A bicycle maker needs a rear derailleur for mid-priced road and touring bicycles. The rider moves the chain across the sprockets while pedalling, using a wire and a friction lever that holds any position. The derailleur must also keep the chain taut in every gear. Riders set it up at home with ordinary spanners, hex keys and a screwdriver. It lives in rain, mud and road salt and should stay bright.

It hangs from the hanger of the right dropout by the bicycle's own bolt, which has a 10 mm shank and a 12 mm head. The hole is 26 to 30 mm below the axle. The hanger's edge is 8.5 mm from the hole's axis, and its stop projects to 15 mm. The body must swing back over that stop when the wheel comes out.

The chain is 1/2 x 3/32 inch, up to 7.8 mm over the rivets. Five sprockets of 14 to 24 teeth stand 5.5 mm apart; the chainrings have 52 and 42 teeth. The smallest sprocket lies 9 to 12 mm inside the hanger's outer face. Wires are 1.2 to 1.6 mm, in housing of 4 mm, or of 5 mm with a stepped ferrule.

| Target or limit | Value |
|---|---|
| Yearly volume | 200,000 |
| Works cost | 6 euros at most |
| Mass without hanger bolt | 210 g at most |
| Projection beyond the hanger's outer face | 35 mm at most |
| Wire the lever can take up | 10 mm |
| Wire force while shifting | 15 to 65 N |
| Wire force with the lever forced at its end | 200 N, no lasting damage |
| Tightening torque on the wire's fixing | 5 N m |
| Tension in the chain's slack run | 3 to 12 N |
| Sideways push of the chain | 50 N at each place where it is guided |
| Salt spray | 48 hours without red rust |

The designer's answer:

## What the gears ask for

Five sprockets span 4 × 5.5 = 22 mm. The chain guide must start 9 to 12 mm inside the hanger face, so both ends of its travel need adjustment.

Going from 52/24 to 42/14 frees (10 + 10)/2 × 12.7 = 127 mm of chain. The derailleur has to store that.

Three load cases matter: 200 N in the wire against an end stop, 50 N sideways at each pulley, and 5 N m on the wire clamp.

## Moving the chain sideways within 35 mm

| Option | At the brief's limits | Verdict |
|---|---|---|
| Sliding rod | 22 mm stroke plus about 20 mm of guide makes a 42 mm rod, with its sliding surface in the mud | Too long and exposed |
| Slanted parallelogram | Follows the sprockets' radii better, but needs skewed pin holes | Costs more |
| Straight parallelogram | All four pins are parallel and square to the hanger bolt | Chosen |

The links are 36.5 mm between pins and swing from 12° outward to 26° inward. The stroke is 36.5 × (sin 12° + sin 26°) = 23.6 mm.

The wire housing ends on the inner link and the wire is clamped to the outer one. With the links 11.5 mm apart, the wire moves 11.5 × 0.646 = 7.4 mm, inside the lever's 10 mm. Each millimetre of wire moves the cage 36.5/11.5 = 3.2 mm, which is coarse. A ratio of 2 would need 18.25 mm between the links. The body now projects 28.8 mm and would then reach 35.6 mm.

## Bringing the links back

A torsion spring on a spindle in the upper knuckle pushes the outer link outward. It has about six turns of 1.4 mm wire, 8.6 mm in mean diameter. I estimate 20 N in the wire in top gear, 18 N after play, and 53 N in bottom gear. The spring then carries about 383 N mm, or 32 × 383/(π × 1.4³) = 1,420 MPa. That is close to its limit, so the wire's grade must be fixed, and its set and fatigue worked out, before release.

## Stops that meet the middle of the sheet

Two M3 screws in the lower knuckle point along the links. One meets an arm of the outer link in top gear, the other an arm of the inner link in bottom gear. Both arms are joggled out until mid-sheet lies on the screw's axis, 12.2 mm from the centre.

With 200 N in the wire, the bottom gear screw carries about (200 − 53) × 10.3/6.4 = 237 N. These are the wire's and the stop's levers in millimetres. A stock screw's tip could bed in under that, so the screws are hardened and end in a dome of R 2.3, which meets the sloping arm without an edge. Both are alike, so that they can't be swapped.

## A clamp arm that survives the spanner

The clamp bolt has a square neck, so the arm's 11 mm root takes the tightening torque as twist. Plain 1.5 mm strip, yielding at about 205 MPa in shear, carries 11/2 × 1.5² × 205 = 2.5 N m. Plain strip would have to be 2.1 mm thick.

I keep 1.5 mm and case-harden the links 0.3 mm deep to 50 HRC. Taking 750 MPa for the skin, it carries 11/2 × (1.5² − 0.9²) × 750 = 5.9 N m, and the core adds 0.9. Round reliefs of R 0.75 ease the root corners.

## Storing 127 mm of chain

Two pulleys sit 45.8 mm apart in a sprung cage that turns 155°. The tension pulley is 39 mm from the pivot, so it moves 2 × 39 × sin 77.5° = 76 mm. Turning also wraps more chain round both pulleys, at least 2 × 2.7 × 14.5 = 78 mm. That makes about 150 mm if the movement lies along the chain.

A short 5 mm pivot with 0.1 mm play would let the tension pulley wander 0.8 mm each way. I put the cage spring in a barrel and place a bearing at each end, 25 mm apart. The wander falls to about 0.14 mm.

The spring has 10.6 turns of 1.7 mm wire at 13 mm mean diameter. Its rate is 206,000 × 1.7⁴/(64 × 13 × 10.6) = 195 N mm per radian. With 45° of preload it gives 153 N mm at rest and 680 N mm at full swing. I estimate 5.5 to 10 N in the chain, down to 4 N as the body leans on the hanger.

The plates stand 9 mm apart, leaving 0.6 mm on each side of the widest chain.

## Steel where the price allows it

The mass limit leaves room for steel, so the 6 euro limit decides against machined aluminium. Links and cage plates share one 1.5 mm strip. At 200,000 a year, dies and moulds pay for themselves.

| Pieces | Material | Process and what it asks |
|---|---|---|
| Knuckles | Cast steel | Investment cast, bored, drilled, chromed; stock in the bores |
| Links | S355-class forming strip (HC340LA) | Progressive die, pin holes reamed in line, case-hardened, chromed; inside bends of 1.2 mm or more |
| Cage plates | Same strip | Progressive die, chromed; collars drawn and tapped in the outer plate |
| Link pins, spindle, dome nut | C10C | Cold headed; zinc plated, nut chromed |
| Clamp and pivot bolts | 23MnB4 | Headed, thread rolled, hardened to class 10.9; pivot bolt zinc-flake coated, its journal and thread made smaller by the coat |
| Limit screws, M3 x 16 | 23MnB4 | Headed, tip domed, thread rolled, hardened to about 45 HRC, zinc plated and baked |
| Return, cage and screw springs | Spring steel wire | Coiled; the two large ones are wound tighter by load; all zinc-flake coated |
| Pulleys | Black acetal | Moulded; even walls and draft |
| Bushes, spring cover | Sintered steel | Pressed, sintered, oil-soaked; plain outlines |
| Dust caps | DC01 | Blanked, drawn, nickel plated |

Bought parts are two M4 x 16 hexagon bolts and one M4 nut.

## Building it round two wound springs

1. Put the return spring's leg in the upper knuckle and screw the spindle through the coil.
2. Pin the inner link. Fit clamp bolt and nut to the outer link, then press it down against the spring and pin it.
3. Add the lower knuckle and spread its pins with the links swung in, where the clamp arm clears them.
4. Fit the limit screws and their springs.
5. Grease the barrel and insert the cage spring. Put the cover on the outer plate and hook the plate to the spring.
6. Hold the plate 2.1 mm off its seat, wind it past the stop rib, push it home and tighten the pivot bolt.
7. Stack the pulleys on the inner plate and bolt the cage together.

## Check against the brief

| Target | Verdict |
|---|---|
| Volume | Not shown: the processes suit 200,000 a year, but their capacity must be planned |
| Cost | Not shown: castings, hardening and plating above all must be costed against the 6 euros; shared strip, headed parts, plain pulleys and no seals serve it |
| Mass | Met, 177 g of the 210 g allowed |
| Projection | Met, 28.8 mm as set; about 32.3 mm with the top gear screw backed off |
| Sprocket positions | Met: stroke 23.6 mm, with the ends adjustable from 6.9 to 37.5 mm inside the hanger face |
| Wire travel | Met, 7.4 mm |
| Wire force | Estimated 18 to 53 N; to be tested |
| 200 N forced | To be tested; a stock screw's tip may bed in, shifting the cage 0.3 to 0.4 mm until reset. That would be lasting damage, so the limit screws have hardened, domed tips, still to be tried at 237 N; they cost more than stock screws |
| Clamp torque | Calculated capacity 6.8 N m; to be tested, and 6 N m is the most to allow |
| Chain storage and tension | About 150 mm and 4 to 10 N estimated; to be tested |
| 50 N side push | About 300 N along each link; to be tested |
| Salt spray | To be tested; if only blackened, the pivot bolt, the screw springs and the cage spring's leg, which stands out through the outer plate, would rust within the 48 hours. The bolt and these springs therefore have a zinc-flake coat, about 0.008 mm thick. It brings the cage spring's wire to 1.72 mm, in holes of 1.8 and 1.9 mm; the fits of bolt and cage spring are still to be checked after coating. The M4 bolts and nut have no finish named yet and must be ordered zinc plated; the sintered bushes and cover are only oil-soaked and may need a coat |
| Hanger fit | Met: 10.1 mm bore and 12.2 mm counterbore; the lug, 8.8 to 12.7 mm from the axis, passes the edge at 8.5 mm and meets the stop |
| Wire and housing | Met: 1.8 mm clamp hole and 4.2 mm socket |
| Wheel removal | Open: met in top gear, where the inner link stays about 16 mm from the hanger axis and the stop reaches 15 mm; missed in bottom gear, where the link comes within 12 mm. It must be cut back there, unless the buyer agrees to removal in top gear only, which is still to be asked |
| Home tools | Met: 8 mm spanner for the wire's nut, screwdriver for the limit screws, 6 mm hex key for the cage pivot |

The trade-offs are mine. Trimming is touchy at 3.2 mm per millimetre of wire. The guide pulley does not follow the 20 mm change in sprocket radius. Cage torque rises more than fourfold over the swing, and at its end that spring too is near its limit, at 1,410 MPa, and needs the same sums as the return spring. The pivots are unsealed and need oil. A 28-tooth sprocket would come too near the guide pulley; the gap to the 24-tooth one, with the hanger's hole 26 mm below the axle, must still be laid out.

design.py (build123d, millimetres) builds the pieces and their assembly, and ends with product, the parts list, where each made piece names the folder of its shop programs. Its other words: bodies: what moves as one, the first standing still; joins: how the copies of a body hold; joints: a tree, each at 0 in the pose drawn; after: joints that move first; stops: copies that meet at the end of a range; loops: pins that close a linkage; springs: their two ends; order: each copy with the way it comes from, and how far; show: about six seconds of the product at work; stands: false if it is held, hung or bolted down; mounted: what a wall, door or bench holds; part_of: the larger machine; yearly: how many are made in a year; spec: the ratings, loads, sizes and flows of such a product.

FILE: design.py
"""Friction-shift rear derailleur. X runs along the links, Y along their pins, Z away from the wheel."""
from math import atan, ceil, cos, degrees, hypot, radians, sin, tan

from build123d import *


# Parallelogram
LINK_PITCH, LINK_SPACING = 36.5, 11.5
REST_ANGLE, SWING = 12, 38  # slope of the links in top gear, and their swing to bottom gear
PIN_HOLE, PIN_PLAY, PIN_HEAD = 3.5, 0.06, 4.4
PIN_HOLLOW, PIN_HOLLOW_DEPTH = 2.4, 2
EAR_R, EAR_W = 3.4, 10.1
UPPER_EAR_R = 2.8  # leaves room for the return coil
CAST_R, BORE_STOCK = 0.7, 0.45

# Links, from the upper pin
SHEET, CHANNEL_R, BEND_R = 1.5, 1.5, 1.2
LINK_W, WEB_H, WEB_X = 13.5, 6, (-0.8, 35.8)
INNER_WEB_X = 3.5  # the inner link's web starts here, clear of the hanger and its stop
FLANGE_EDGE, FLANGE_R, FLANGE_FLARE = 1.5, 3.8, 30
ARM_X = (21.5, 30.5)
CLAMP_ROOT_X = 19.5  # the clamp arm keeps the width of its flared root through the joggle, for 6 N m on the nut
ROOT_R = SHEET / 2  # in the corners at the root of each arm, so that the hardened skin doesn't crack
CLAMP_AT, CLAMP_BOSS_R = (28, -7.2), 5.5
STOP_ARM_X, STOP_ARM_H = 28, 10
CURL_X, CURL_R, CURL_ANGLE = (5.7, 12.7), 1.5, 280  # its seam is narrower than the wire
CURL_ROOT, CURL_LEAN, CURL_NECK = 0.6, 35, 3.6
HOUSING_SEAT, HOUSING_DEPTH, DRILL_POINT = 4.2, 4, 118  # socket for a 4 mm cable housing, or the stepped ferrule of a 5 mm one

# Upper knuckle, from the hanger face on the mounting axis
EYE_D, EYE_H, EYE_CHAMFER = 16, 18, 1.2  # long enough for the links to swing back over the hanger's stop
EYE_BORE, EYE_SEAT, EYE_SEAT_DEPTH = 10.1, 12.2, 2.5  # takes an M10 x 1 hanger bolt
UPPER_PIN = (11.3, 15.5)
EYE_SHOULDER, SHOULDER_W, TONGUE_H = 7.1, 13.5, 7.5
LUG_X = (-3.8, 5.8)
LUG = [(-6.5, 0), (-6.5, 10.5), (-8, 10.5), (-8.1, 1.5, 3), (-12.7, 1.2, 0.8), (-12.7, -6, 1), (-8.8, -6, 1), (-8.8, 0)]  # the cable housing passes in its hollow
SPINDLE_AT = (17, UPPER_PIN[1] - LINK_SPACING / 2)
SPINDLE_EAR_Y, SPINDLE_EAR_H, SPINDLE_BOSS_R = (7.4, 12.6), 6.5, 4.8
NECK_ROOT, NECK_BACK = (6, 4.5), [(-1, 6.5), (7, 12.4, 5)]

# Lower knuckle, from the mouth of the barrel
BARREL_D, BARREL_H, BARREL_SHOULDER = 18, 28.5, 8.5
BARREL_BORE, BARREL_DEPTH, JOURNAL, BARREL_LEAD = 15.5, 25, 10, 0.3
LOWER_PIN = (-13, 27.5)
SCREW_Y, SCREW_Z = 12.2, LOWER_PIN[1] - LINK_SPACING / 2
SCREW_LUG_X, SCREW_LUG_R = (-10.3, -5.3), 2.6
RIB, RIB_Z = [(0, -8), (0, -13.2, 0.8), (-3.3, -13.2, 1.2), (-4.8, -7)], (1.5, 20.5)
BEAD, BEAD_H = [(-4, -7.4), (-4, -8.9), (-5.4, -8.3, 0.4), (-5.4, -6.5)], 22.5  # step along the root of the rib
ANCHOR_ANGLE, ANCHOR_HOLE, ANCHOR_MOUTH = -72, 1.8, 2.3

# Limit screws, M3 x 16 with a hardened, domed tip, and their springs
SCREW_D, SCREW_PITCH, SCREW_L, SCREW_TIP_R = 3, 0.5, 16, 2.3
SCREW_HEAD_D, SCREW_HEAD_H, SCREW_SLOT = 5.5, 2, 0.8
SCREW_TIP_X = -12.5
SCREW_SPRING_D, SCREW_SPRING_WIRE, SCREW_SPRING_FREE = 5, 0.6, 11
SCREW_SPRING_L = SCREW_TIP_X + SCREW_L - SCREW_LUG_X[1]

# Return spring and its spindle
WIRE, WIRE_PITCH = 1.4, 1.44
RETURN_R, RETURN_TURNS, RETURN_Y = 4.3, 6, -4.35  # coil
RETURN_LEG, RETURN_LEG_ANGLE, LEG_HOLE = 8, 40, 1.5  # short leg in the knuckle
DRILL_SEAT, DRILL_SEAT_AT, DRILL_SPOT = 1.8, 4.5, 1.7  # cast notch, square to the leg's hole; its dimple centres the drill and leads the leg in
TAIL_L, TAIL_CROSS, TAIL_END, TAIL_R = 15.1, 4.7, 9, 2.5
TAIL_ANGLE, TAIL_OUT, TAIL_LOOP = 22.7, 58, 139
TAIL_CONTACT = 19.2  # along the tail, to where it bears under the flange
RETURN_PRELOAD, CAGE_PRELOAD = 45, 45  # degrees that the springs are wound at rest
RETURN_COIL = 360 * RETURN_TURNS + RETURN_LEG_ANGLE - TAIL_ANGLE
SPINDLE_AF, SPINDLE_HEAD_H, SPINDLE_COLLAR_D, SPINDLE_COLLAR_H = 7, 2, 9, 0.5
SPINDLE_THREAD, SPINDLE_PITCH, SPINDLE_THREAD_L = 7, 0.5, 5.4
SPINDLE_D, SPINDLE_L = 6.3, 17.6  # arbor of the coil

# Cable clamp
CLAMP_THREAD, CLAMP_PITCH = 5, 0.5  # fine, to hold in the low nut
CLAMP_HEAD_D, CLAMP_HEAD_H, CLAMP_L = 9.5, 2.2, 7.5  # the head passes the inner link with a wire under it
CLAMP_NECK, CLAMP_NECK_H, CLAMP_NECK_R = 5.2, 1.4, 0.8  # square neck, which keeps the bolt from turning
CLAMP_HOLE = CLAMP_NECK + 0.15
CABLE_HOLE, CABLE_HOLE_Z = 1.8, 0.2  # for a 1.2 to 1.6 shift wire; it runs on as a groove across the head
DOME_AF, DOME_HEX_H, DOME_COLLAR_H, DOME_D, DOME_H = 8, 3.6, 4.8, 7, 9  # lower than a stock dome nut
DOME_THREAD_L, DOME_CORE_L, DOME_LEAD = 6.8, 7.6, 0.3

# Cage, from its pivot, X along the line of the pulleys
CAGE_ANGLE, CAGE_SWING = 65, 155
PULLEY_LINE, TENSION_X = 9.6, -37.8
GUIDE_X = 8  # guide pulley, behind the barrel
CAGE_GAP = 9  # for 1/2 x 3/32 inch chain
GUARD_R, GUARD_W, POINTED_TIP_R, ROUND_TIP_R = 20, 5.5, 4.5, 7.5
HUB_R, SPOKE_W, WINDOW_CORNER = 6.3, 6.4, 2.8
WAIST_ANGLE, WAIST_R = 47, 16
BELLY_Y = PULLEY_LINE - GUARD_R
BELLY_START, BELLY_CORNER = (-17.5, 22), (-7.5, 9)  # x and radius
TAB_X, TAB_H, TAB_R = (0, 6.3), 3.7, 0.75
END_TAB_X = (-1.1, 2)  # meets the back of the rib at full swing

# Cage pivot and spring
PIVOT_HEAD_D, PIVOT_HEAD_H = 11.5, 2.2
SOCKET_AF, SOCKET_DEPTH, SOCKET_MOUTH = 6, 4, 8  # for an ISO 2936 key
PIVOT_THREAD, PIVOT_PITCH, PIVOT_COLLAR_H = 7, 0.75, 2  # tapped in a collar of the outer plate
PIVOT_PLAY, COVER_PLAY, END_FLOAT = 0.1, 0.08, 0.15  # the float at each end of the barrel
COVER_D, COVER_BORE, COVER_H, COVER_NOTCH = BARREL_BORE - COVER_PLAY, PIVOT_THREAD + SHEET + 0.1, 2.8, 3.2
COIL_WIRE, COIL_R, COIL_TURNS, COIL_PITCH = 1.7, 6.5, 10.6, 1.8
COIL_Z, LEG_R, LEG_L = 3.7, 2, (5.3, 3.6)  # the legs, in plate and barrel, stay in while the tab is lifted over the rib
ANCHOR_R, LEG_LEAD = hypot(COIL_R, LEG_R), degrees(atan(LEG_R / COIL_R))
COIL_START = ANCHOR_ANGLE + LEG_LEAD + 360 * COIL_TURNS - CAGE_ANGLE  # on the cage
CAGE_ANCHOR, CAGE_ANCHOR_ANGLE = 1.9, COIL_START + LEG_LEAD
JOURNAL_L, PIVOT_THREAD_L = BARREL_H + 2 * END_FLOAT - COVER_H, COVER_H + SHEET

# Pulleys, on M4 x 16 bolts
BOLT_D, BOLT_PITCH, BOLT_L, BOLT_HOLE = 4, 0.7, 16, 4.2
GUIDE_COLLAR_H = 1.5  # tapped collar of the outer plate, for the guide pulley's bolt
BOLT_AF, BOLT_HEAD_H, NUT_H = 7, 2.8, 3.2
PULLEY_D, RIM_W, CONE_D = 29, 2, 23
RING_D, RING_W = 19, 6.4
CAP_D, CAP_T, CAP_H, CAP_R = 15, 0.5, 2, 1
PULLEY_HUB_D, PULLEY_WEB, GROOVE_D = 11.5, 2.4, 16.2  # under the caps
PULLEY_BORE, BUSH_D, PULLEY_FLOAT = 7.7, 7.5, 0.4
BUSH_L = CAGE_GAP - 2 * CAP_T

ON_FLOOR = (Align.CENTER, Align.CENTER, Align.MIN)
HANGING = (Align.CENTER, Align.CENTER, Align.MAX)
TENSION, GUIDE = (TENSION_X, PULLEY_LINE), (GUIDE_X, PULLEY_LINE)
COLLARS = [((0, 0), PIVOT_THREAD, PIVOT_PITCH, PIVOT_COLLAR_H), (GUIDE, BOLT_D, BOLT_PITCH, GUIDE_COLLAR_H)]
TABS = [(TAB_X, -1), (END_TAB_X, 1)]  # with the side of the pivot that each stands on
FLANGE_TOP = WEB_H - SHEET - CHANNEL_R  # where the bend of the channel ends
ARM_ROOT = FLANGE_EDGE - 2 * BEND_R - SHEET  # where a joggle ends
ARM_Y = SCREW_Y + SHEET / 2  # outer face of a joggled arm, set out until its middle lies on the axis of its limit screw
JOGGLE = ARM_Y - LINK_W / 2


def polar(r, angle):
    return r * cos(radians(angle)), r * sin(radians(angle))


def stop_face(angle, above_pin):
    """How far along a link, lying at this angle, the point of a limit screw touches it."""
    x, z = polar(1, angle)
    return LINK_PITCH + (SCREW_TIP_X - LOWER_PIN[0]) * x + above_pin * z - SCREW_TIP_R * (1 - x)


HIGH_STOP = stop_face(REST_ANGLE, -LINK_SPACING / 2)
LOW_STOP = stop_face(REST_ANGLE - SWING, LINK_SPACING / 2)


def profile(corners):
    """A face through corners (x, y) or (x, y, radius)."""
    face = Face(Wire.make_polygon([c[:2] for c in corners]))
    for x, y, radius in (c for c in corners if len(c) == 3):
        face = face.fillet_2d(radius, [face.vertices().sort_by_distance((x, y, 0))[0]])
    return face if face.normal_at().Z > 0 else -face


def mirrored(corners):
    """The way back along these corners, on the other side of y = 0."""
    return [(x, -y, *radius) for x, y, *radius in reversed(corners)]


def nearest(builder, *points):
    """The corners of a sketch that lie nearest to these points."""
    return [builder.vertices().sort_by_distance((*p, 0))[0] for p in points]


def ears(pin, radius, root, top):
    """Side view of a knuckle's two link ears, on a web that runs back to x = root."""
    x, outer = pin
    inner = outer - LINK_SPACING
    bottom, back = inner - radius / 2, x + (radius if root > x else -radius)
    with BuildSketch() as side:
        add(profile([(root, top), (x, top), (x, bottom), (root, bottom)]))
        with Locations((x, outer), (x, inner)):
            Circle(radius)
        fillet(nearest(side, (x, outer - radius), (x, inner + radius), (back, top), (back, bottom)), 1)
    return side.sketch


def pin_places(pin):
    return [Plane.XZ * Pos(pin[0], pin[1] - drop) for drop in (0, LINK_SPACING)]


def leg_hole_plane():
    """Where the short leg of the return spring leaves its coil, looking along the leg."""
    x, z = polar(RETURN_R, RETURN_LEG_ANGLE + 90)
    run, rise = polar(-1, RETURN_LEG_ANGLE)
    return Plane((SPINDLE_AT[0] + x, RETURN_Y, SPINDLE_AT[1] + z), z_dir=(run, 0, rise))


def make_upper_knuckle(machined=True):
    near, far = SPINDLE_EAR_Y
    with BuildPart() as knuckle:
        with BuildSketch() as eye:
            Circle(EYE_D / 2)
            RectangleRounded(EYE_SHOULDER, SHOULDER_W, 1, align=(Align.MIN, Align.CENTER))
            fillet(nearest(eye, (EYE_D / 4, SHOULDER_W / 2), (EYE_D / 4, -SHOULDER_W / 2)), 3)
        extrude(amount=EYE_H)
        fillet(knuckle.edges().group_by(Axis.Z)[-1], CAST_R)
        with BuildSketch(Plane.XZ):
            add(ears(UPPER_PIN, UPPER_EAR_R, EYE_SEAT / 2, EYE_H - CAST_R))
        extrude(amount=EAR_W / 2, both=True)
        with BuildSketch(Plane.XZ.offset(-near)):  # the shoulder runs on between the ears of the links
            x, z = UPPER_PIN
            with Locations((x, z - LINK_SPACING / 2)):
                Rectangle(x - EYE_SEAT / 2, TONGUE_H, align=(Align.MAX, Align.CENTER))
            with Locations((x, z), (x, z - LINK_SPACING)):
                Circle(x - EYE_SHOULDER, mode=Mode.SUBTRACT)
        extrude(amount=near + SHOULDER_W / 2)
        with BuildPart() as lug:  # rests on the stop of the hanger
            with BuildSketch(Plane.YZ.offset(LUG_X[0])):
                add(profile(LUG))
            extrude(amount=LUG_X[1] - LUG_X[0])
            fillet(lug.edges().filter_by(Plane.YZ).filter_by_position(Axis.Y, -LINK_W, -EYE_D / 2 - 0.1), CAST_R)
        with BuildPart() as neck:
            with BuildSketch(Plane.XY.offset(SPINDLE_AT[1])):
                add(profile([*NECK_BACK, (SPINDLE_AT[0], NECK_BACK[-1][1]), (SPINDLE_AT[0], near), (NECK_ROOT[0], near), NECK_ROOT]))
            extrude(amount=SPINDLE_EAR_H / 2, both=True)
            fillet(neck.edges().filter_by(Plane.XY).filter_by(lambda e: e.center().Y > near + 0.5 and e.center().X < SPINDLE_AT[0] - 1), CAST_R)
        with BuildSketch(Plane.XZ.offset(-far)), Locations(SPINDLE_AT):
            Circle(SPINDLE_BOSS_R)
        extrude(amount=far - near)
        stock = 0 if machined else BORE_STOCK
        with Locations((0, 0, EYE_H)):
            CounterBoreHole(EYE_BORE / 2 - stock, EYE_SEAT / 2 - stock, EYE_SEAT_DEPTH - stock)
        Cone(EYE_BORE / 2 + EYE_CHAMFER, 0, EYE_BORE / 2 + EYE_CHAMFER, align=ON_FLOOR, mode=Mode.SUBTRACT)
        with Locations(leg_hole_plane()):
            Box(DRILL_SEAT, DRILL_SEAT, DRILL_SEAT_AT, align=ON_FLOOR, mode=Mode.SUBTRACT)
            with Locations((0, 0, DRILL_SEAT_AT)):
                Cone(DRILL_SPOT / 2, 0, DRILL_SPOT / 2, align=ON_FLOOR, mode=Mode.SUBTRACT)
        if machined:
            with Locations(*pin_places(UPPER_PIN)):
                Cylinder(PIN_HOLE / 2, EAR_W, mode=Mode.SUBTRACT)
            with Locations(Plane((SPINDLE_AT[0], far, SPINDLE_AT[1]), z_dir=(0, 1, 0))):
                CounterSinkHole(SPINDLE_THREAD / 2, SPINDLE_THREAD / 2 + SPINDLE_PITCH, far - near, 90)
            with Locations(leg_hole_plane()):
                Cylinder(LEG_HOLE / 2, RETURN_LEG + 0.5, align=ON_FLOOR, mode=Mode.SUBTRACT)
    return knuckle.part


def make_lower_knuckle(machined=True):
    stock = 0 if machined else BORE_STOCK
    with BuildPart() as knuckle:
        with Locations((0, 0, BARREL_H)):
            Cylinder(BARREL_D / 2, BARREL_H + stock, align=HANGING)
        fillet(knuckle.edges().sort_by(Axis.Z)[-1], CAST_R)
        with BuildPart() as shoulder:
            with BuildSketch(Plane.XY.offset(BARREL_H)):
                half = [(-BARREL_SHOULDER, SHOULDER_W / 2 - 0.2, 1), (-BARREL_D / 6, SHOULDER_W / 2 + 0.7, 1)]
                add(profile(half + mirrored(half)))
            extrude(amount=-LINK_SPACING - EAR_R)
            fillet(shoulder.edges().filter_by(Plane.XY), CAST_R)
        with BuildSketch(Plane.XZ):
            add(ears(LOWER_PIN, EAR_R, -JOURNAL / 2 - 1, BARREL_H))
        extrude(amount=EAR_W / 2, both=True)
        with BuildPart() as lugs:
            with BuildSketch(Plane.YZ.offset(SCREW_LUG_X[0])), Locations((0, SCREW_Z)):
                SlotCenterToCenter(2 * SCREW_Y, 2 * SCREW_LUG_R)
            extrude(amount=SCREW_LUG_X[1] - SCREW_LUG_X[0])
            fillet(lugs.edges(), CAST_R)
        for section, top in ((RIB, RIB_Z[1]), (BEAD, BEAD_H)):  # stop rib for the tabs of the cage
            with BuildSketch(Plane.XY.offset(RIB_Z[0])):
                add(profile(section), rotation=CAGE_ANGLE)
            extrude(amount=top - RIB_Z[0])
        with Locations((0, 0, BARREL_DEPTH)):
            Cylinder(BARREL_BORE / 2 - stock, BARREL_DEPTH + stock, align=HANGING, mode=Mode.SUBTRACT)
        if stock:
            fillet(knuckle.edges(Select.LAST).sort_by(Axis.Z)[-1], CAST_R)
        Hole(JOURNAL / 2 - stock)
        if machined:
            Cone(BARREL_BORE / 2 + BARREL_LEAD, 0, BARREL_BORE / 2 + BARREL_LEAD, align=ON_FLOOR, mode=Mode.SUBTRACT)
            with Locations((*polar(ANCHOR_R, ANCHOR_ANGLE), BARREL_H)):
                CounterSinkHole(ANCHOR_HOLE / 2, ANCHOR_MOUTH / 2, BARREL_H - BARREL_DEPTH, 90)
            with Locations(*pin_places(LOWER_PIN)):
                Cylinder(PIN_HOLE / 2, EAR_W, mode=Mode.SUBTRACT)
            with Locations(*[Plane.YZ.offset(SCREW_LUG_X[0]) * Pos(y, SCREW_Z) for y in (-SCREW_Y, SCREW_Y)]):
                Cylinder(SCREW_D / 2, SCREW_LUG_X[1] - SCREW_LUG_X[0], align=ON_FLOOR, mode=Mode.SUBTRACT)
    return knuckle.part


def flange():
    """Side view of a link's flange below its bend, with an ear round each pin."""
    flare = radians(FLANGE_FLARE)
    ear = [(-FLANGE_R, FLANGE_TOP - 0.6, 2.2), (-FLANGE_R, -FLANGE_R / tan(flare / 2), FLANGE_R), (FLANGE_R / cos(flare) + FLANGE_EDGE * tan(flare), FLANGE_EDGE, 1)]
    return [(WEB_X[0], FLANGE_TOP), *ear, *[(LINK_PITCH - x, z, r) for x, z, r in reversed(ear)], (WEB_X[1], FLANGE_TOP)]


def clamp_arm():
    """Side view of the outer link's arm; its heel meets the top gear screw."""
    (left, right), (x, z) = ARM_X, CLAMP_AT
    boss = [(left, z - CLAMP_BOSS_R, CLAMP_BOSS_R), (x + 4, z - CLAMP_BOSS_R, 4)]
    heel = [(HIGH_STOP, z - 1, 1.5), (HIGH_STOP, ARM_ROOT - 1.6, 1)]  # flat, and long enough to rest on the screw
    return [(CLAMP_ROOT_X, ARM_ROOT), *boss, *heel, (right, ARM_ROOT - 0.7, ROOT_R), (right, ARM_ROOT)]


def stop_arm():
    """Side view of the inner link's arm, which meets the bottom gear screw."""
    left, right = ARM_X
    finger = [(STOP_ARM_X, -STOP_ARM_H, 1), (LOW_STOP, -STOP_ARM_H, 1)]
    return [(left, ARM_ROOT), (STOP_ARM_X, ARM_ROOT - 3, 2), *finger, (LOW_STOP, ARM_ROOT - 1.2, 1), (right, ARM_ROOT - 0.7, ROOT_R), (right, ARM_ROOT)]


def curl_root():
    """Side view of the tongue that the housing stop is rolled from, with a round notch toward the ear."""
    (left, right), flare = CURL_X, radians(FLANGE_FLARE)
    ear = FLANGE_R / cos(flare) - CURL_ROOT * tan(flare)
    notch = (left, (left - ear) / tan(flare) - CURL_ROOT, SHEET / 2)
    return [(ear, -CURL_ROOT), notch, (left, -CURL_ROOT), (right, -CURL_ROOT), (right, FLANGE_TOP - 0.5), (ear, FLANGE_TOP - 0.5)]


def root_reliefs(arm):
    """Centres of the round notches in the flange, one at each side of an arm."""
    return [(arm[0][0] - ROOT_R, FLANGE_EDGE), (arm[-1][0] + ROOT_R, FLANGE_EDGE)]


def channel(arm, web_start):
    """A link, web up, with this arm joggled out of one flange; the arm's first and last corners bound its root."""
    side, middle = (LINK_W - SHEET) / 2, BEND_R + SHEET / 2
    shelf, left, right = FLANGE_EDGE - middle, arm[0][0], arm[-1][0]
    with BuildPart() as link:
        with BuildSketch(Plane.YZ.offset(web_start)):
            with BuildLine():
                corner = JernArc((-side, FLANGE_TOP), (0, 1), CHANNEL_R + SHEET / 2, -90)
                web = Line(corner @ 1, (-(corner @ 1).X, WEB_H - SHEET / 2))
                JernArc(web @ 1, web % 1, CHANNEL_R + SHEET / 2, -90)
            trace(line_width=SHEET)
        extrude(amount=WEB_X[1] - web_start)
        with BuildSketch(Plane.XZ.offset(side), Plane.XZ.offset(-side)):
            add(profile(flange()))
        extrude(amount=SHEET / 2, both=True)
        with BuildSketch(Plane.YZ.offset(left)):
            with BuildLine():
                out = JernArc((-side, FLANGE_EDGE), (0, -1), middle, -90)
                run = Line(out @ 1, (middle - side - JOGGLE, shelf))
                JernArc(run @ 1, run % 1, middle, 90)
            trace(line_width=SHEET)
        extrude(amount=right - left)
        with BuildSketch(Plane.XZ.offset(ARM_Y)):
            add(profile(arm))
        extrude(amount=-SHEET)
        with Locations(*[Plane((x, y * LINK_W / 2, 0), z_dir=(0, y, 0)) for x in (0, LINK_PITCH) for y in (-1, 1)]):
            CounterSinkHole(PIN_HOLE / 2, PIN_HEAD / 2, SHEET, 90)
        with BuildSketch(Plane.XZ.offset(LINK_W / 2)), Locations(root_reliefs(arm)):
            Circle(ROOT_R)
        extrude(amount=-SHEET, mode=Mode.SUBTRACT)
    return link.part

def make_outer_link():
    with BuildPart() as link:
        add(channel(clamp_arm(), WEB_X[0]))
        with BuildSketch(Plane.XZ.offset(ARM_Y)), Locations(CLAMP_AT):
            RectangleRounded(CLAMP_HOLE, CLAMP_HOLE, CLAMP_NECK_R)
        extrude(amount=-SHEET, mode=Mode.SUBTRACT)
    return link.part

def curl_path():
    """The middle of the sheet in the rolled stop, seen along the link."""
    lean = JernArc(((LINK_W - SHEET) / 2, -CURL_ROOT), (0, -1), BEND_R + SHEET / 2, CURL_LEAN)
    neck = PolarLine(lean @ 1, CURL_NECK, direction=lean % 1)
    return [lean, neck, JernArc(neck @ 1, neck % 1, CURL_R + SHEET / 2, CURL_ANGLE)]


def housing_plane():
    """The mouth of the rolled stop, looking along the wire."""
    y, z, _ = curl_path()[-1].edge().arc_center
    return Plane((CURL_X[0], y, z), z_dir=(1, 0, 0))


def make_inner_link():
    side, seat = (LINK_W - SHEET) / 2, HOUSING_SEAT / 2
    path, mouth = curl_path(), housing_plane()
    with BuildPart() as link:
        add(channel(stop_arm(), INNER_WEB_X))
        with BuildSketch(Plane.XZ.offset(-side)):
            add(profile(curl_root()))
        extrude(amount=SHEET / 2, both=True)
        with BuildSketch(Plane.YZ.offset(CURL_X[0])):  # rolled stop for the cable housing
            with BuildLine():
                add(path)
            trace(line_width=SHEET)
        extrude(amount=CURL_X[1] - CURL_X[0])
        with Locations(mouth):
            Cylinder(seat, HOUSING_DEPTH, align=ON_FLOOR, mode=Mode.SUBTRACT)
        with Locations(mouth.offset(HOUSING_DEPTH)):
            Cone(seat, 0, seat / tan(radians(DRILL_POINT / 2)), align=ON_FLOOR, mode=Mode.SUBTRACT)
    return link.part


def pin_end():
    """Section of a link pin's hollow end, spread into the countersink of a flange."""
    shank, end, hollow = (PIN_HOLE - PIN_PLAY) / 2, LINK_W / 2, PIN_HOLLOW / 2
    floor = end - PIN_HOLLOW_DEPTH
    return [(0, floor), (hollow / 2, floor), (hollow, floor + 0.4), (hollow, end - 0.3), (hollow + 0.3, end), (PIN_HEAD / 2, end), (shank, end - PIN_HEAD / 2 + shank)]


def make_link_pin():
    with BuildPart() as pin:
        with BuildSketch(Plane.XZ):
            add(profile(pin_end() + mirrored(pin_end())))
        revolve()
    return pin.part


def return_tail():
    """The long leg of the return spring: along the outer link, across under its flange, and round a loop."""
    with BuildLine() as tail:
        arm = Line((0, 0), (TAIL_L, 0))
        out = JernArc(arm @ 1, arm % 1, TAIL_R, TAIL_OUT)
        cross = PolarLine(out @ 1, TAIL_CROSS, TAIL_OUT)
        loop = JernArc(cross @ 1, cross % 1, TAIL_R, TAIL_LOOP)
        PolarLine(loop @ 1, TAIL_END, TAIL_OUT + TAIL_LOOP)
    return Rot(Z=RETURN_COIL) * Pos(RETURN_R, 0, RETURN_COIL / 360 * WIRE_PITCH) * Rot(Z=90) * Rot(X=90) * tail.wire()


def make_return_spring():
    """Wound tighter by the shift: 180 N mm in top gear, 380 N mm and 1420 MPa in bottom gear."""
    with BuildPart() as spring:
        with BuildLine() as path:
            leg = Line((RETURN_R, -RETURN_LEG), (RETURN_R, 0))
            Helix(WIRE_PITCH, RETURN_COIL / 360 * WIRE_PITCH, RETURN_R)
            add(return_tail())
        with BuildSketch(leg ^ 0):
            Circle(WIRE / 2)
        sweep(path=path.wire())
    return spring.part


def cage_spring_path():
    """Left-handed, so that the chain winds it tighter, with an axial leg at each end."""
    turns = [Helix(COIL_PITCH, min(COIL_TURNS - n, 1) * COIL_PITCH, COIL_R, (0, 0, n * COIL_PITCH), lefthand=True).edge() for n in range(ceil(COIL_TURNS))]
    with BuildLine() as legs:
        for end, angle, way, length in ((turns[0] @ 0, 90, -1, LEG_L[0]), (turns[-1] @ 1, -90 - 360 * COIL_TURNS, 1, LEG_L[1])):
            knee = end + (*polar(LEG_R, angle), way * LEG_R)
            TangentArc(end, knee, tangent=polar(1, angle))
            Line(knee, knee + (0, 0, way * length))
    return Wire(legs.edges() + turns)


def make_cage_spring():
    """150 N mm on the stop, 680 N mm and 1410 MPa at full swing: 4 to 10 N in the chain."""
    path = cage_spring_path()
    with BuildPart() as spring:
        with BuildSketch(path ^ 0):
            Circle(COIL_WIRE / 2)
        sweep(path=path, clean=False)
    return spring.part


def hexagon(across_flats, height, both=True):
    """A hexagon standing on z = 0, its corners turned off."""
    flat, corner = across_flats / 2, across_flats / 2 / cos(radians(30))
    drop = (corner - flat) * tan(radians(30))
    with BuildPart() as head:
        with BuildSketch():
            RegularPolygon(flat, 6, major_radius=False)
        extrude(amount=height)
        with BuildSketch(Plane.XZ):
            add(profile([(0, 0), (flat - 0.05, 0), (corner + 0.05, drop if both else 0), (corner + 0.05, height - drop), (flat - 0.05, height), (0, height)]))
        revolve(mode=Mode.INTERSECT)
    return head.part


def make_spindle():
    with BuildPart() as spindle:
        Cylinder(SPINDLE_COLLAR_D / 2, SPINDLE_COLLAR_H, align=ON_FLOOR)
        add(Pos(Z=SPINDLE_COLLAR_H) * hexagon(SPINDLE_AF, SPINDLE_HEAD_H, both=False))
        Cylinder(SPINDLE_THREAD / 2, SPINDLE_THREAD_L, align=HANGING)
        Cylinder(SPINDLE_D / 2, SPINDLE_L, align=HANGING)
        chamfer(spindle.edges().sort_by(Axis.Z)[0], 0.4)
    return spindle.part


def make_clamp_bolt():
    with BuildPart() as bolt:
        Cylinder(CLAMP_HEAD_D / 2, CLAMP_HEAD_H, align=ON_FLOOR)
        fillet(bolt.edges().sort_by(Axis.Z)[-1], 0.5)
        with BuildSketch():
            RectangleRounded(CLAMP_NECK, CLAMP_NECK, CLAMP_NECK_R)
        extrude(amount=-CLAMP_NECK_H)
        Cylinder(CLAMP_THREAD / 2, CLAMP_L, align=HANGING)
        chamfer(bolt.edges().sort_by(Axis.Z)[0], 0.5)
        with Locations(Plane.YZ * Pos(0, -CABLE_HOLE_Z)):
            Cylinder(CABLE_HOLE / 2, CLAMP_HEAD_D + 1, mode=Mode.SUBTRACT)
    return bolt.part


def make_pivot_bolt():
    with BuildPart() as bolt:
        Cylinder(PIVOT_HEAD_D / 2, PIVOT_HEAD_H, align=ON_FLOOR)
        chamfer(bolt.edges().sort_by(Axis.Z)[-1], 0.6)
        Cylinder((JOURNAL - PIVOT_PLAY) / 2, JOURNAL_L, align=HANGING)
        Cylinder(PIVOT_THREAD / 2, JOURNAL_L + PIVOT_THREAD_L, align=HANGING)
        chamfer(bolt.edges().sort_by(Axis.Z)[0], 0.5)
        with BuildSketch(Plane.XY.offset(PIVOT_HEAD_H)):
            RegularPolygon(SOCKET_AF / 2, 6, major_radius=False)
        extrude(amount=-SOCKET_DEPTH, mode=Mode.SUBTRACT)
        with Locations((0, 0, PIVOT_HEAD_H)):
            Cone(SOCKET_AF / 2 - 0.1, SOCKET_MOUTH / 2, 0.6, align=HANGING, mode=Mode.SUBTRACT)
    return bolt.part


def make_spring_cover():  # clamped on the plate by the pivot bolt's shoulder, it runs in the barrel's mouth
    with BuildPart() as cover:
        with BuildSketch():
            Circle(COVER_D / 2)
            Circle(COVER_BORE / 2, mode=Mode.SUBTRACT)
            with Locations((COIL_R - COIL_WIRE / 2 - 0.1, LEG_R + COIL_WIRE / 2 + 0.1)):
                RectangleRounded(COVER_NOTCH, COVER_NOTCH, 0.5, align=(Align.MIN, Align.MAX), mode=Mode.SUBTRACT)
        extrude(amount=COVER_H)
    return cover.part


def lobe(tip):
    """A chain guard about a pulley's axis, on the +Y side of the spoke, running out toward the other pulley."""
    edge, reach = SPOKE_W / 2, GUIDE_X - TENSION_X
    start = polar(GUARD_R, 90 - WAIST_ANGLE)
    waist = (start[0] + (start[1] - edge) / tan(radians(WAIST_ANGLE)), edge, WAIST_R)
    with BuildSketch() as guard:
        Circle(GUARD_R)
        with Locations((0, -edge)):
            Rectangle(2 * reach, GUARD_R, align=(Align.CENTER, Align.MAX), mode=Mode.SUBTRACT)
        fillet(nearest(guard, (-GUARD_R, -edge)), tip)
        add(profile([(0, -edge), (reach, -edge), (reach, edge), waist, start]))
        Circle(HUB_R)
    return guard.sketch


def window(short=False):
    """The opening over a pulley, about its axis; the short one stops before the pivot."""
    radius, edge = GUARD_R - GUARD_W, SPOKE_W / 2
    right = -1 if short else GUARD_R
    with BuildSketch() as opening:
        Circle(radius)
        Circle(HUB_R, mode=Mode.SUBTRACT)
        add(profile([(-GUARD_R, edge), (right, edge), (right, GUARD_R), (-GUARD_R, GUARD_R)]), mode=Mode.INTERSECT)
        fillet(nearest(opening, (-radius, edge), (right, radius if short else edge)), WINDOW_CORNER)
        fillet(nearest(opening, (-HUB_R, edge), (right, HUB_R) if short else (HUB_R, edge)), 1)
    return opening.sketch


def cage_outline(outer):
    """Two guards joined in an S; the outer plate has a belly round the pivot."""
    edge = SPOKE_W / 2
    tension, guide = Pos(TENSION), Pos(GUIDE) * Rot(Z=180)
    with BuildSketch() as plate:
        add(tension * lobe(POINTED_TIP_R if outer else ROUND_TIP_R))
        add(guide * lobe(ROUND_TIP_R))
        if outer:
            add(profile([TENSION, (TENSION_X, PULLEY_LINE - edge), (BELLY_START[0], PULLEY_LINE - edge, BELLY_START[1]), (BELLY_CORNER[0], BELLY_Y, BELLY_CORNER[1]), (GUIDE_X, BELLY_Y), GUIDE]))
        fillet(nearest(plate, *[(x + way * HUB_R, PULLEY_LINE + side * edge) for x, side in ((TENSION_X, -1), (GUIDE_X, 1)) for way in (-1, 1)]), 1)
        add(tension * window(), mode=Mode.SUBTRACT)
        add(guide * window(short=outer), mode=Mode.SUBTRACT)
        with Locations([TENSION] if outer else [TENSION, GUIDE]):
            Circle(BOLT_HOLE / 2, mode=Mode.SUBTRACT)
    return plate.sketch


def end_tab_notch():
    """The bay in the outer plate's edge that the end tab is bent from, with a relief at each side."""
    (left, right), root = END_TAB_X, -BELLY_Y
    floor, corner = root - 1, 0.7
    return profile([(left - SHEET, GUARD_R - 1), (left - SHEET, floor, corner), (left, floor, corner), (left, root),
                    (right, root), (right, floor, corner), (right + SHEET, floor, corner), (right + SHEET, GUARD_R - 1)])


def make_outer_plate():
    with BuildPart() as plate:
        with BuildSketch():
            add(cage_outline(outer=True))
            add(end_tab_notch(), mode=Mode.SUBTRACT)
            with Locations(polar(ANCHOR_R, CAGE_ANCHOR_ANGLE)):
                Circle(CAGE_ANCHOR / 2, mode=Mode.SUBTRACT)
        extrude(amount=SHEET)
        for (left, right), side in TABS:  # stop tabs
            with BuildSketch(Plane.YZ.offset(left)):
                with BuildLine():
                    bend = JernArc((-side * BELLY_Y, SHEET / 2), (side, 0), BEND_R + SHEET / 2, side * 90)
                    Line(bend @ 1, ((bend @ 1).X, SHEET + TAB_H))
                trace(line_width=SHEET)
            extrude(amount=right - left)
        fillet(plate.edges().filter_by(Axis.Y).group_by(Axis.Z)[-1], TAB_R)
        for centre, d, _, height in COLLARS:
            with Locations(centre):
                Cylinder((d + SHEET) / 2, SHEET + height, align=ON_FLOOR)
                Hole(d / 2)
    return plate.part


def make_inner_plate():
    with BuildPart() as plate:
        with BuildSketch():
            add(cage_outline(outer=False))
        extrude(amount=SHEET)
    return plate.part


def make_pulley():
    hub, ring, web, lean = (BUSH_L - PULLEY_FLOAT) / 2, RING_W / 2, PULLEY_WEB / 2, 0.1
    half = [(PULLEY_BORE / 2, hub), (PULLEY_HUB_D / 2 - lean, hub, 0.3), (PULLEY_HUB_D / 2, web, 0.5), (GROOVE_D / 2, web, 0.5), (GROOVE_D / 2 + lean, ring, 0.3),
            (RING_D / 2, ring, 0.3), (RING_D / 2 + lean, web + 0.6, 0.5), (CONE_D / 2, RIM_W / 2, 1), (PULLEY_D / 2 - lean, RIM_W / 2, 0.5)]
    with BuildPart() as pulley:
        with BuildSketch(Plane.XZ):
            add(profile(half + [(PULLEY_D / 2, 0)] + mirrored(half)))
        revolve()
    return pulley.part


def make_bush():
    with BuildPart() as bush:
        Cylinder(BUSH_D / 2, BUSH_L)
        Hole(BOLT_HOLE / 2)
    return bush.part


def make_dust_cap():
    with BuildPart() as cap:
        with BuildSketch(Plane.XZ):
            add(profile([(BOLT_HOLE / 2, 0), (CAP_D / 2, 0, CAP_R + CAP_T), (CAP_D / 2, CAP_H), (CAP_D / 2 - CAP_T, CAP_H), (CAP_D / 2 - CAP_T, CAP_T, CAP_R), (BOLT_HOLE / 2, CAP_T)]))
        revolve()
    return cap.part


def make_screw_spring():
    with BuildPart() as spring:
        Cylinder(SCREW_SPRING_D / 2, SCREW_SPRING_L, align=ON_FLOOR)
        Hole(SCREW_SPRING_D / 2 - SCREW_SPRING_WIRE)
    return spring.part


def make_limit_screw():
    with BuildPart() as screw:
        with Locations((0, 0, SCREW_TIP_R - SCREW_L)):  # domed tip
            Sphere(SCREW_TIP_R)
            Cylinder(SCREW_D / 2, SCREW_L, align=HANGING, mode=Mode.INTERSECT)
        Cylinder(SCREW_D / 2, SCREW_L - SCREW_TIP_R, align=HANGING)
        Cylinder(SCREW_HEAD_D / 2, SCREW_HEAD_H, align=ON_FLOOR)
        fillet(screw.edges().sort_by(Axis.Z)[-1], 0.3)
        with Locations((0, 0, SCREW_HEAD_H)):
            Box(SCREW_HEAD_D, SCREW_SLOT, SCREW_HEAD_H / 2, align=HANGING, mode=Mode.SUBTRACT)
    return screw.part


def make_pulley_bolt():
    with BuildPart() as bolt:
        add(hexagon(BOLT_AF, BOLT_HEAD_H))
        Cylinder(BOLT_D / 2, BOLT_L, align=HANGING)
        chamfer(bolt.edges().sort_by(Axis.Z)[0], 0.6)
    return bolt.part


def make_nut():
    with BuildPart() as nut:
        add(hexagon(BOLT_AF, NUT_H))
        Hole(BOLT_D / 2)
    return nut.part


def make_dome_nut():
    with BuildPart() as nut:
        add(hexagon(DOME_AF, DOME_HEX_H))
        Cylinder(DOME_AF / 2 - 0.1, DOME_COLLAR_H, align=ON_FLOOR)
        chamfer(nut.edges().sort_by(Axis.Z)[-1], 0.3)
        Cylinder(DOME_D / 2, DOME_H, align=ON_FLOOR)
        fillet(nut.edges().sort_by(Axis.Z)[-1], DOME_D / 2 - 0.1)
        Cylinder(CLAMP_THREAD / 2, DOME_THREAD_L, align=ON_FLOOR, mode=Mode.SUBTRACT)
        Cylinder((CLAMP_THREAD - CLAMP_PITCH) / 2, DOME_CORE_L, align=ON_FLOOR, mode=Mode.SUBTRACT)
        Cone(CLAMP_THREAD / 2 + DOME_LEAD, 0, CLAMP_THREAD / 2 + DOME_LEAD, align=ON_FLOOR, mode=Mode.SUBTRACT)
    return nut.part


# Where things stand in top gear, the cage on its stop
PLATE_Z = BOLT_HEAD_H + SHEET + CAGE_GAP
cage = Pos(Z=PLATE_Z) * Rot(Z=CAGE_ANGLE)
lower = Pos(Z=PLATE_Z + SHEET + END_FLOAT)
run, rise = polar(LINK_PITCH, REST_ANGLE)
outer_end = lower.position + (LOWER_PIN[0], 0, LOWER_PIN[1])
outer_start = outer_end - (run, 0, rise)
inner_start, inner_end = outer_start - (0, 0, LINK_SPACING), outer_end - (0, 0, LINK_SPACING)
upper = Pos(outer_start - (UPPER_PIN[0], 0, UPPER_PIN[1]))
outer_link = Pos(outer_start) * Rot(Y=-REST_ANGLE)
inner_link = Pos(inner_start) * Rot(Y=-REST_ANGLE) * Rot(X=180)
clamp = outer_link * Pos(CLAMP_AT[0], -ARM_Y, CLAMP_AT[1]) * Rot(X=90)
spindle_axis = upper * Pos(SPINDLE_AT[0], 0, SPINDLE_AT[1]) * Rot(X=-90)
return_spring = spindle_axis * Pos(Z=RETURN_Y) * Rot(Z=-90 - RETURN_LEG_ANGLE)
cover = cage * Pos(Z=SHEET) * Rot(Z=COIL_START)
cage_spring = cover * Pos(Z=COIL_Z)
screws = [lower * Pos(SCREW_TIP_X + SCREW_L, y, SCREW_Z) * Rot(Y=90) for y in (-SCREW_Y, SCREW_Y)]
axles = [cage * Pos(*at, -CAGE_GAP / 2) for at in (TENSION, GUIDE)]

if __name__ == "__main__":
    pin, cap, pulley, bush, bolt = make_link_pin(), make_dust_cap(), make_pulley(), make_bush(), make_pulley_bolt()
    screw, screw_spring = make_limit_screw(), make_screw_spring()
    assembly = Compound(children=[
        upper * make_upper_knuckle(),  # Upper knuckle-1
        lower * make_lower_knuckle(),  # Lower knuckle-1
        outer_link * make_outer_link(),  # Outer link-1
        inner_link * make_inner_link(),  # Inner link-1
        *[Pos(at) * Rot(X=side * 90) * pin for at, side in ((outer_start, 1), (inner_start, 1), (outer_end, -1), (inner_end, -1))],  # Link pin
        return_spring * make_return_spring(),  # Return spring-1
        spindle_axis * Pos(Z=SPINDLE_EAR_Y[1]) * Rot(Z=30) * make_spindle(),  # Spring spindle-1
        clamp * Pos(Z=-SHEET) * Rot(X=180) * make_clamp_bolt(),  # Clamp bolt-1
        clamp * Rot(Z=30) * make_dome_nut(),  # Dome nut-1
        *[place * screw for place in screws],  # Limit screw
        *[place * Pos(Z=-SCREW_SPRING_L) * screw_spring for place in screws],  # Screw spring
        cage * Pos(Z=PIVOT_THREAD_L + JOURNAL_L) * Rot(Z=30 - CAGE_ANGLE) * make_pivot_bolt(),  # Pivot bolt-1
        cage_spring * make_cage_spring(),  # Cage spring-1
        cover * make_spring_cover(),  # Spring cover-1
        cage * make_outer_plate(),  # Outer cage plate-1
        cage * Pos(Z=-CAGE_GAP - SHEET) * make_inner_plate(),  # Inner cage plate-1
        *[axle * pulley for axle in axles],  # Pulley
        *[axle * bush for axle in axles],  # Pulley bush
        *[axle * Rot(X=flip) * Pos(Z=-CAGE_GAP / 2) * cap for axle in axles for flip in (0, 180)],  # Dust cap
        *[axle * Pos(Z=-CAGE_GAP / 2 - SHEET) * Rot(X=180) * bolt for axle in axles],  # Pulley bolt
        axles[0] * Pos(Z=CAGE_GAP / 2 + SHEET) * Rot(Z=35) * make_nut(),  # Pulley nut-1
    ])

Y, Z = [0, 1, 0], [0, 0, 1]
STEEL, CAST = "steel DC01", "cast steel"
PLATE_STEEL = "structural steel S355"  # cold-rolled forming strip HC340LA, which bends at half its thickness
WIRE_STEEL, BOLT_STEEL = "cold-heading steel C10C", "bolt steel 23MnB4"


def made(name, material, finish, **more):
    return name, {"folder": name.lower().replace(" ", "_"), "material": material, "finish": finish, **more}


def thread(male, d, pitch, start, end):
    return {"male": male, "d": d, "pitch": pitch, "from": start, "to": end}


def at(place, *point):
    return list((place * Pos(*point)).position)


def copies(name, *numbers):
    return [f"{name}-{n}" for n in numbers]


def put(names, way, travel=30):
    return {"put": [names] if isinstance(names, str) else names, "from": list(way), "travel": travel}


def limit_screw(k, name, stop, angle, above_pin):
    """It comes right out, or goes in until it meets its arm with the links at their other end."""
    travel = SCREW_TIP_X - SCREW_LUG_X[1], (stop_face(angle, above_pin) - stop) / cos(radians(angle))
    return {"name": name, "type": "screw", "on": "lower knuckle", "moves": name, "at": at(screws[k]), "axis": [-1, 0, 0], "pitch": SCREW_PITCH,
            "range": [360 * mm / SCREW_PITCH for mm in travel], "comes_out": True, "holds_by": [f"Screw spring-{k + 1}", f"Limit screw-{k + 1}"]}


spring_tips = cage_spring_path().vertices().sort_by(Axis.Z)
product = {
    "name": "Rear derailleur",
    "yearly": 200000,
    "part_of": "bicycle",
    "stands": False,
    "mounted": ["Upper knuckle-1"],  # it swings on the bicycle's shoulder bolt, and the chain holds its lug on the hanger

    "pieces": dict([
        made("Upper knuckle", CAST, "chrome", threads=[thread(False, SPINDLE_THREAD, SPINDLE_PITCH, *[[SPINDLE_AT[0], y, SPINDLE_AT[1]] for y in SPINDLE_EAR_Y])]),
        made("Lower knuckle", CAST, "chrome", threads=[thread(False, SCREW_D, SCREW_PITCH, *[[x, y, SCREW_Z] for x in SCREW_LUG_X]) for y in (-SCREW_Y, SCREW_Y)]),
        made("Outer link", PLATE_STEEL, "chrome"),
        made("Inner link", PLATE_STEEL, "chrome"),
        made("Link pin", WIRE_STEEL, "zinc steel", set=True),
        made("Return spring", "spring steel", "zinc steel"),
        made("Spring spindle", WIRE_STEEL, "zinc steel", threads=[thread(True, SPINDLE_THREAD, SPINDLE_PITCH, [0, 0, 0], [0, 0, -SPINDLE_THREAD_L])]),
        made("Clamp bolt", BOLT_STEEL, "zinc steel", threads=[thread(True, CLAMP_THREAD, CLAMP_PITCH, [0, 0, -CLAMP_NECK_H], [0, 0, -CLAMP_L])]),
        made("Dome nut", WIRE_STEEL, "chrome", threads=[thread(False, CLAMP_THREAD, CLAMP_PITCH, [0, 0, 0], [0, 0, DOME_THREAD_L])]),
        made("Screw spring", "spring steel", "zinc steel"),  # zinc flake, as on the pivot bolt and the cage spring
        made("Pivot bolt", BOLT_STEEL, "zinc steel", threads=[thread(True, PIVOT_THREAD, PIVOT_PITCH, [0, 0, -JOURNAL_L], [0, 0, -JOURNAL_L - PIVOT_THREAD_L])]),
        made("Cage spring", "spring steel", "zinc steel"),
        made("Spring cover", "sintered steel", "steel"),
        made("Outer cage plate", PLATE_STEEL, "chrome", threads=[thread(False, d, pitch, [*centre, 0], [*centre, SHEET + height]) for centre, d, pitch, height in COLLARS]),
        made("Inner cage plate", PLATE_STEEL, "chrome"),
        made("Pulley", "acetal (POM)", "black plastic"),
        made("Pulley bush", "sintered steel", "steel"),
        made("Dust cap", STEEL, "nickel"),
        made("Limit screw", BOLT_STEEL, "zinc steel", threads=[thread(True, SCREW_D, SCREW_PITCH, [0, 0, 0], [0, 0, -SCREW_L])]),
        ("Pulley bolt", {"bought": "ISO4017 M4x16"}),
        ("Pulley nut", {"bought": "ISO4032 M4"}),
    ]),
    "bodies": {
        "upper knuckle": ["Upper knuckle-1"],
        "outer link": ["Outer link-1", *copies("Link pin", 1, 3), "Clamp bolt-1", "Dome nut-1"],
        "inner link": ["Inner link-1", *copies("Link pin", 2, 4)],
        "lower knuckle": ["Lower knuckle-1", *copies("Screw spring", 1, 2)],
        "top gear screw": ["Limit screw-1"],
        "bottom gear screw": ["Limit screw-2"],
        "cage": ["Outer cage plate-1", "Inner cage plate-1", "Pivot bolt-1", "Spring cover-1", "Cage spring-1", *copies("Dust cap", 1, 2, 3, 4),
                 *copies("Pulley bush", 1, 2), *copies("Pulley bolt", 1, 2), "Pulley nut-1"],
        "tension pulley": ["Pulley-1"],
        "guide pulley": ["Pulley-2"],
    },
    # Spindle, pivot bolt and pulley bolts are tightened with thread locker, which is not listed
    "joins": [[f"Link pin-{n}", "Outer link-1" if n % 2 else "Inner link-1", "stake"] for n in (1, 2, 3, 4)],
    "joints": [
        {"name": "shift", "type": "hinge", "on": "upper knuckle", "moves": "outer link", "at": outer_start, "axis": Y, "range": [0, SWING]},  # as the screws are set; backed off, -6 to 44
        {"name": "inner link", "type": "hinge", "on": "upper knuckle", "moves": "inner link", "at": inner_start, "axis": Y},
        {"name": "lower knuckle", "type": "hinge", "on": "outer link", "moves": "lower knuckle", "at": outer_end, "axis": Y},
        {"name": "cage", "type": "hinge", "on": "lower knuckle", "moves": "cage", "at": at(cage), "axis": Z, "range": [0, CAGE_SWING]},
        {"name": "tension pulley", "type": "hinge", "on": "cage", "moves": "tension pulley", "at": at(axles[0]), "axis": Z},
        {"name": "guide pulley", "type": "hinge", "on": "cage", "moves": "guide pulley", "at": at(axles[1]), "axis": Z},
        {**limit_screw(0, "top gear screw", HIGH_STOP, REST_ANGLE - SWING, -LINK_SPACING / 2), "after": {"shift": SWING}},  # it pushes the links there itself
        limit_screw(1, "bottom gear screw", LOW_STOP, REST_ANGLE, LINK_SPACING / 2),
    ],
    "loops": [{"between": ["inner link", "lower knuckle"], "at": inner_end, "axis": Y}],
    "stops": [
        {"joint": "shift", "at": 0, "between": ["Outer link-1", "Limit screw-1"]},
        {"joint": "shift", "at": SWING, "between": ["Inner link-1", "Limit screw-2"]},
        {"joint": "cage", "at": 0, "between": ["Outer cage plate-1", "Lower knuckle-1"]},
        {"joint": "cage", "at": CAGE_SWING, "between": ["Outer cage plate-1", "Lower knuckle-1"]},
    ],
    "springs": [
        {"copy": "Return spring-1", "from": ["upper knuckle", at(return_spring, RETURN_R, -RETURN_LEG, 0)], "to": ["outer link", at(return_spring, *return_tail().position_at(TAIL_CONTACT, PositionMode.LENGTH))]},
        {"copy": "Cage spring-1", "from": ["lower knuckle", at(cage_spring, *spring_tips[-1])], "to": ["cage", at(cage_spring, *spring_tips[0])]},
        *[{"copy": f"Screw spring-{k + 1}", "from": ["lower knuckle", at(screws[k], 0, 0, -SCREW_SPRING_L)], "to": [name, at(screws[k])]} for k, name in enumerate(("top gear screw", "bottom gear screw"))],
    ],
    "order": [
        put("Upper knuckle-1", Z),
        put("Return spring-1", -leg_hole_plane().z_dir),
        put("Spring spindle-1", Y),
        put("Inner link-1", (0, 0, -1)),
        put("Link pin-2", (0, -1, 0)),
        {"group": "outer link", "steps": [put("Outer link-1", Z), put("Clamp bolt-1", Y), put("Dome nut-1", (0, -1, 0))]},
        put("@outer link", Z),
        put("Link pin-1", (0, -1, 0)),  # the outer link winds the return spring as it is pressed down
        put("Lower knuckle-1", (run / LINK_PITCH, 0, rise / LINK_PITCH)),
        put(copies("Link pin", 3, 4), Y),  # spread with the links swung in, where the clamp arm clears them
        put(copies("Screw spring", 1, 2), (1, 0, 0)),
        put(copies("Limit screw", 1, 2), (1, 0, 0)),
        put("Cage spring-1", (0, 0, -1)),
        {"group": "outer plate", "steps": [put("Outer cage plate-1", Z), put("Spring cover-1", Z)]},
        put("@outer plate", (0, 0, -1)),  # hooked on the spring, wound 2.1 off its seat until the tab has passed the rib, and pushed home
        put("Pivot bolt-1", Z, 40),
        {"group": "pulleys", "steps": [put("Inner cage plate-1", Z), put(copies("Pulley bolt", 1, 2), (0, 0, -1)), put(copies("Dust cap", 1, 3), Z),
                                       put(copies("Pulley bush", 1, 2), Z), put(copies("Pulley", 1, 2), Z), put(copies("Dust cap", 2, 4), Z)]},
        put("@pulleys", (0, 0, -1)),
        put("Pulley nut-1", Z),
    ],
    # The hand works through the bicycle's friction lever and wire, 7.4 of pull at 20 to 53 N, and the lever holds the gear
    "spec": {"grams": 177, "work": [{"drive": "shift", "by": "hand", "out": "inner link", "travel": SWING}],
             "loads": [{"on": "Clamp bolt-1", "newtons": 200, "way": [-1, 0, -0.25]},  # the wire, with the lever forced against the limit screw
                       {"on": "Pulley-2", "newtons": 50, "way": Z}, {"on": "Pulley-1", "newtons": 50, "way": Z}]},
    "show": [
        {"move": {"cage": 100}, "seconds": 1.2},
        {"move": {"shift": SWING, "cage": 145, "tension pulley": -720, "guide pulley": 720}, "seconds": 2},
        {"move": {"shift": 0, "cage": 100, "tension pulley": -1440, "guide pulley": 1440}, "seconds": 2},
        {"move": {"cage": 0}, "seconds": 1},
    ],
}
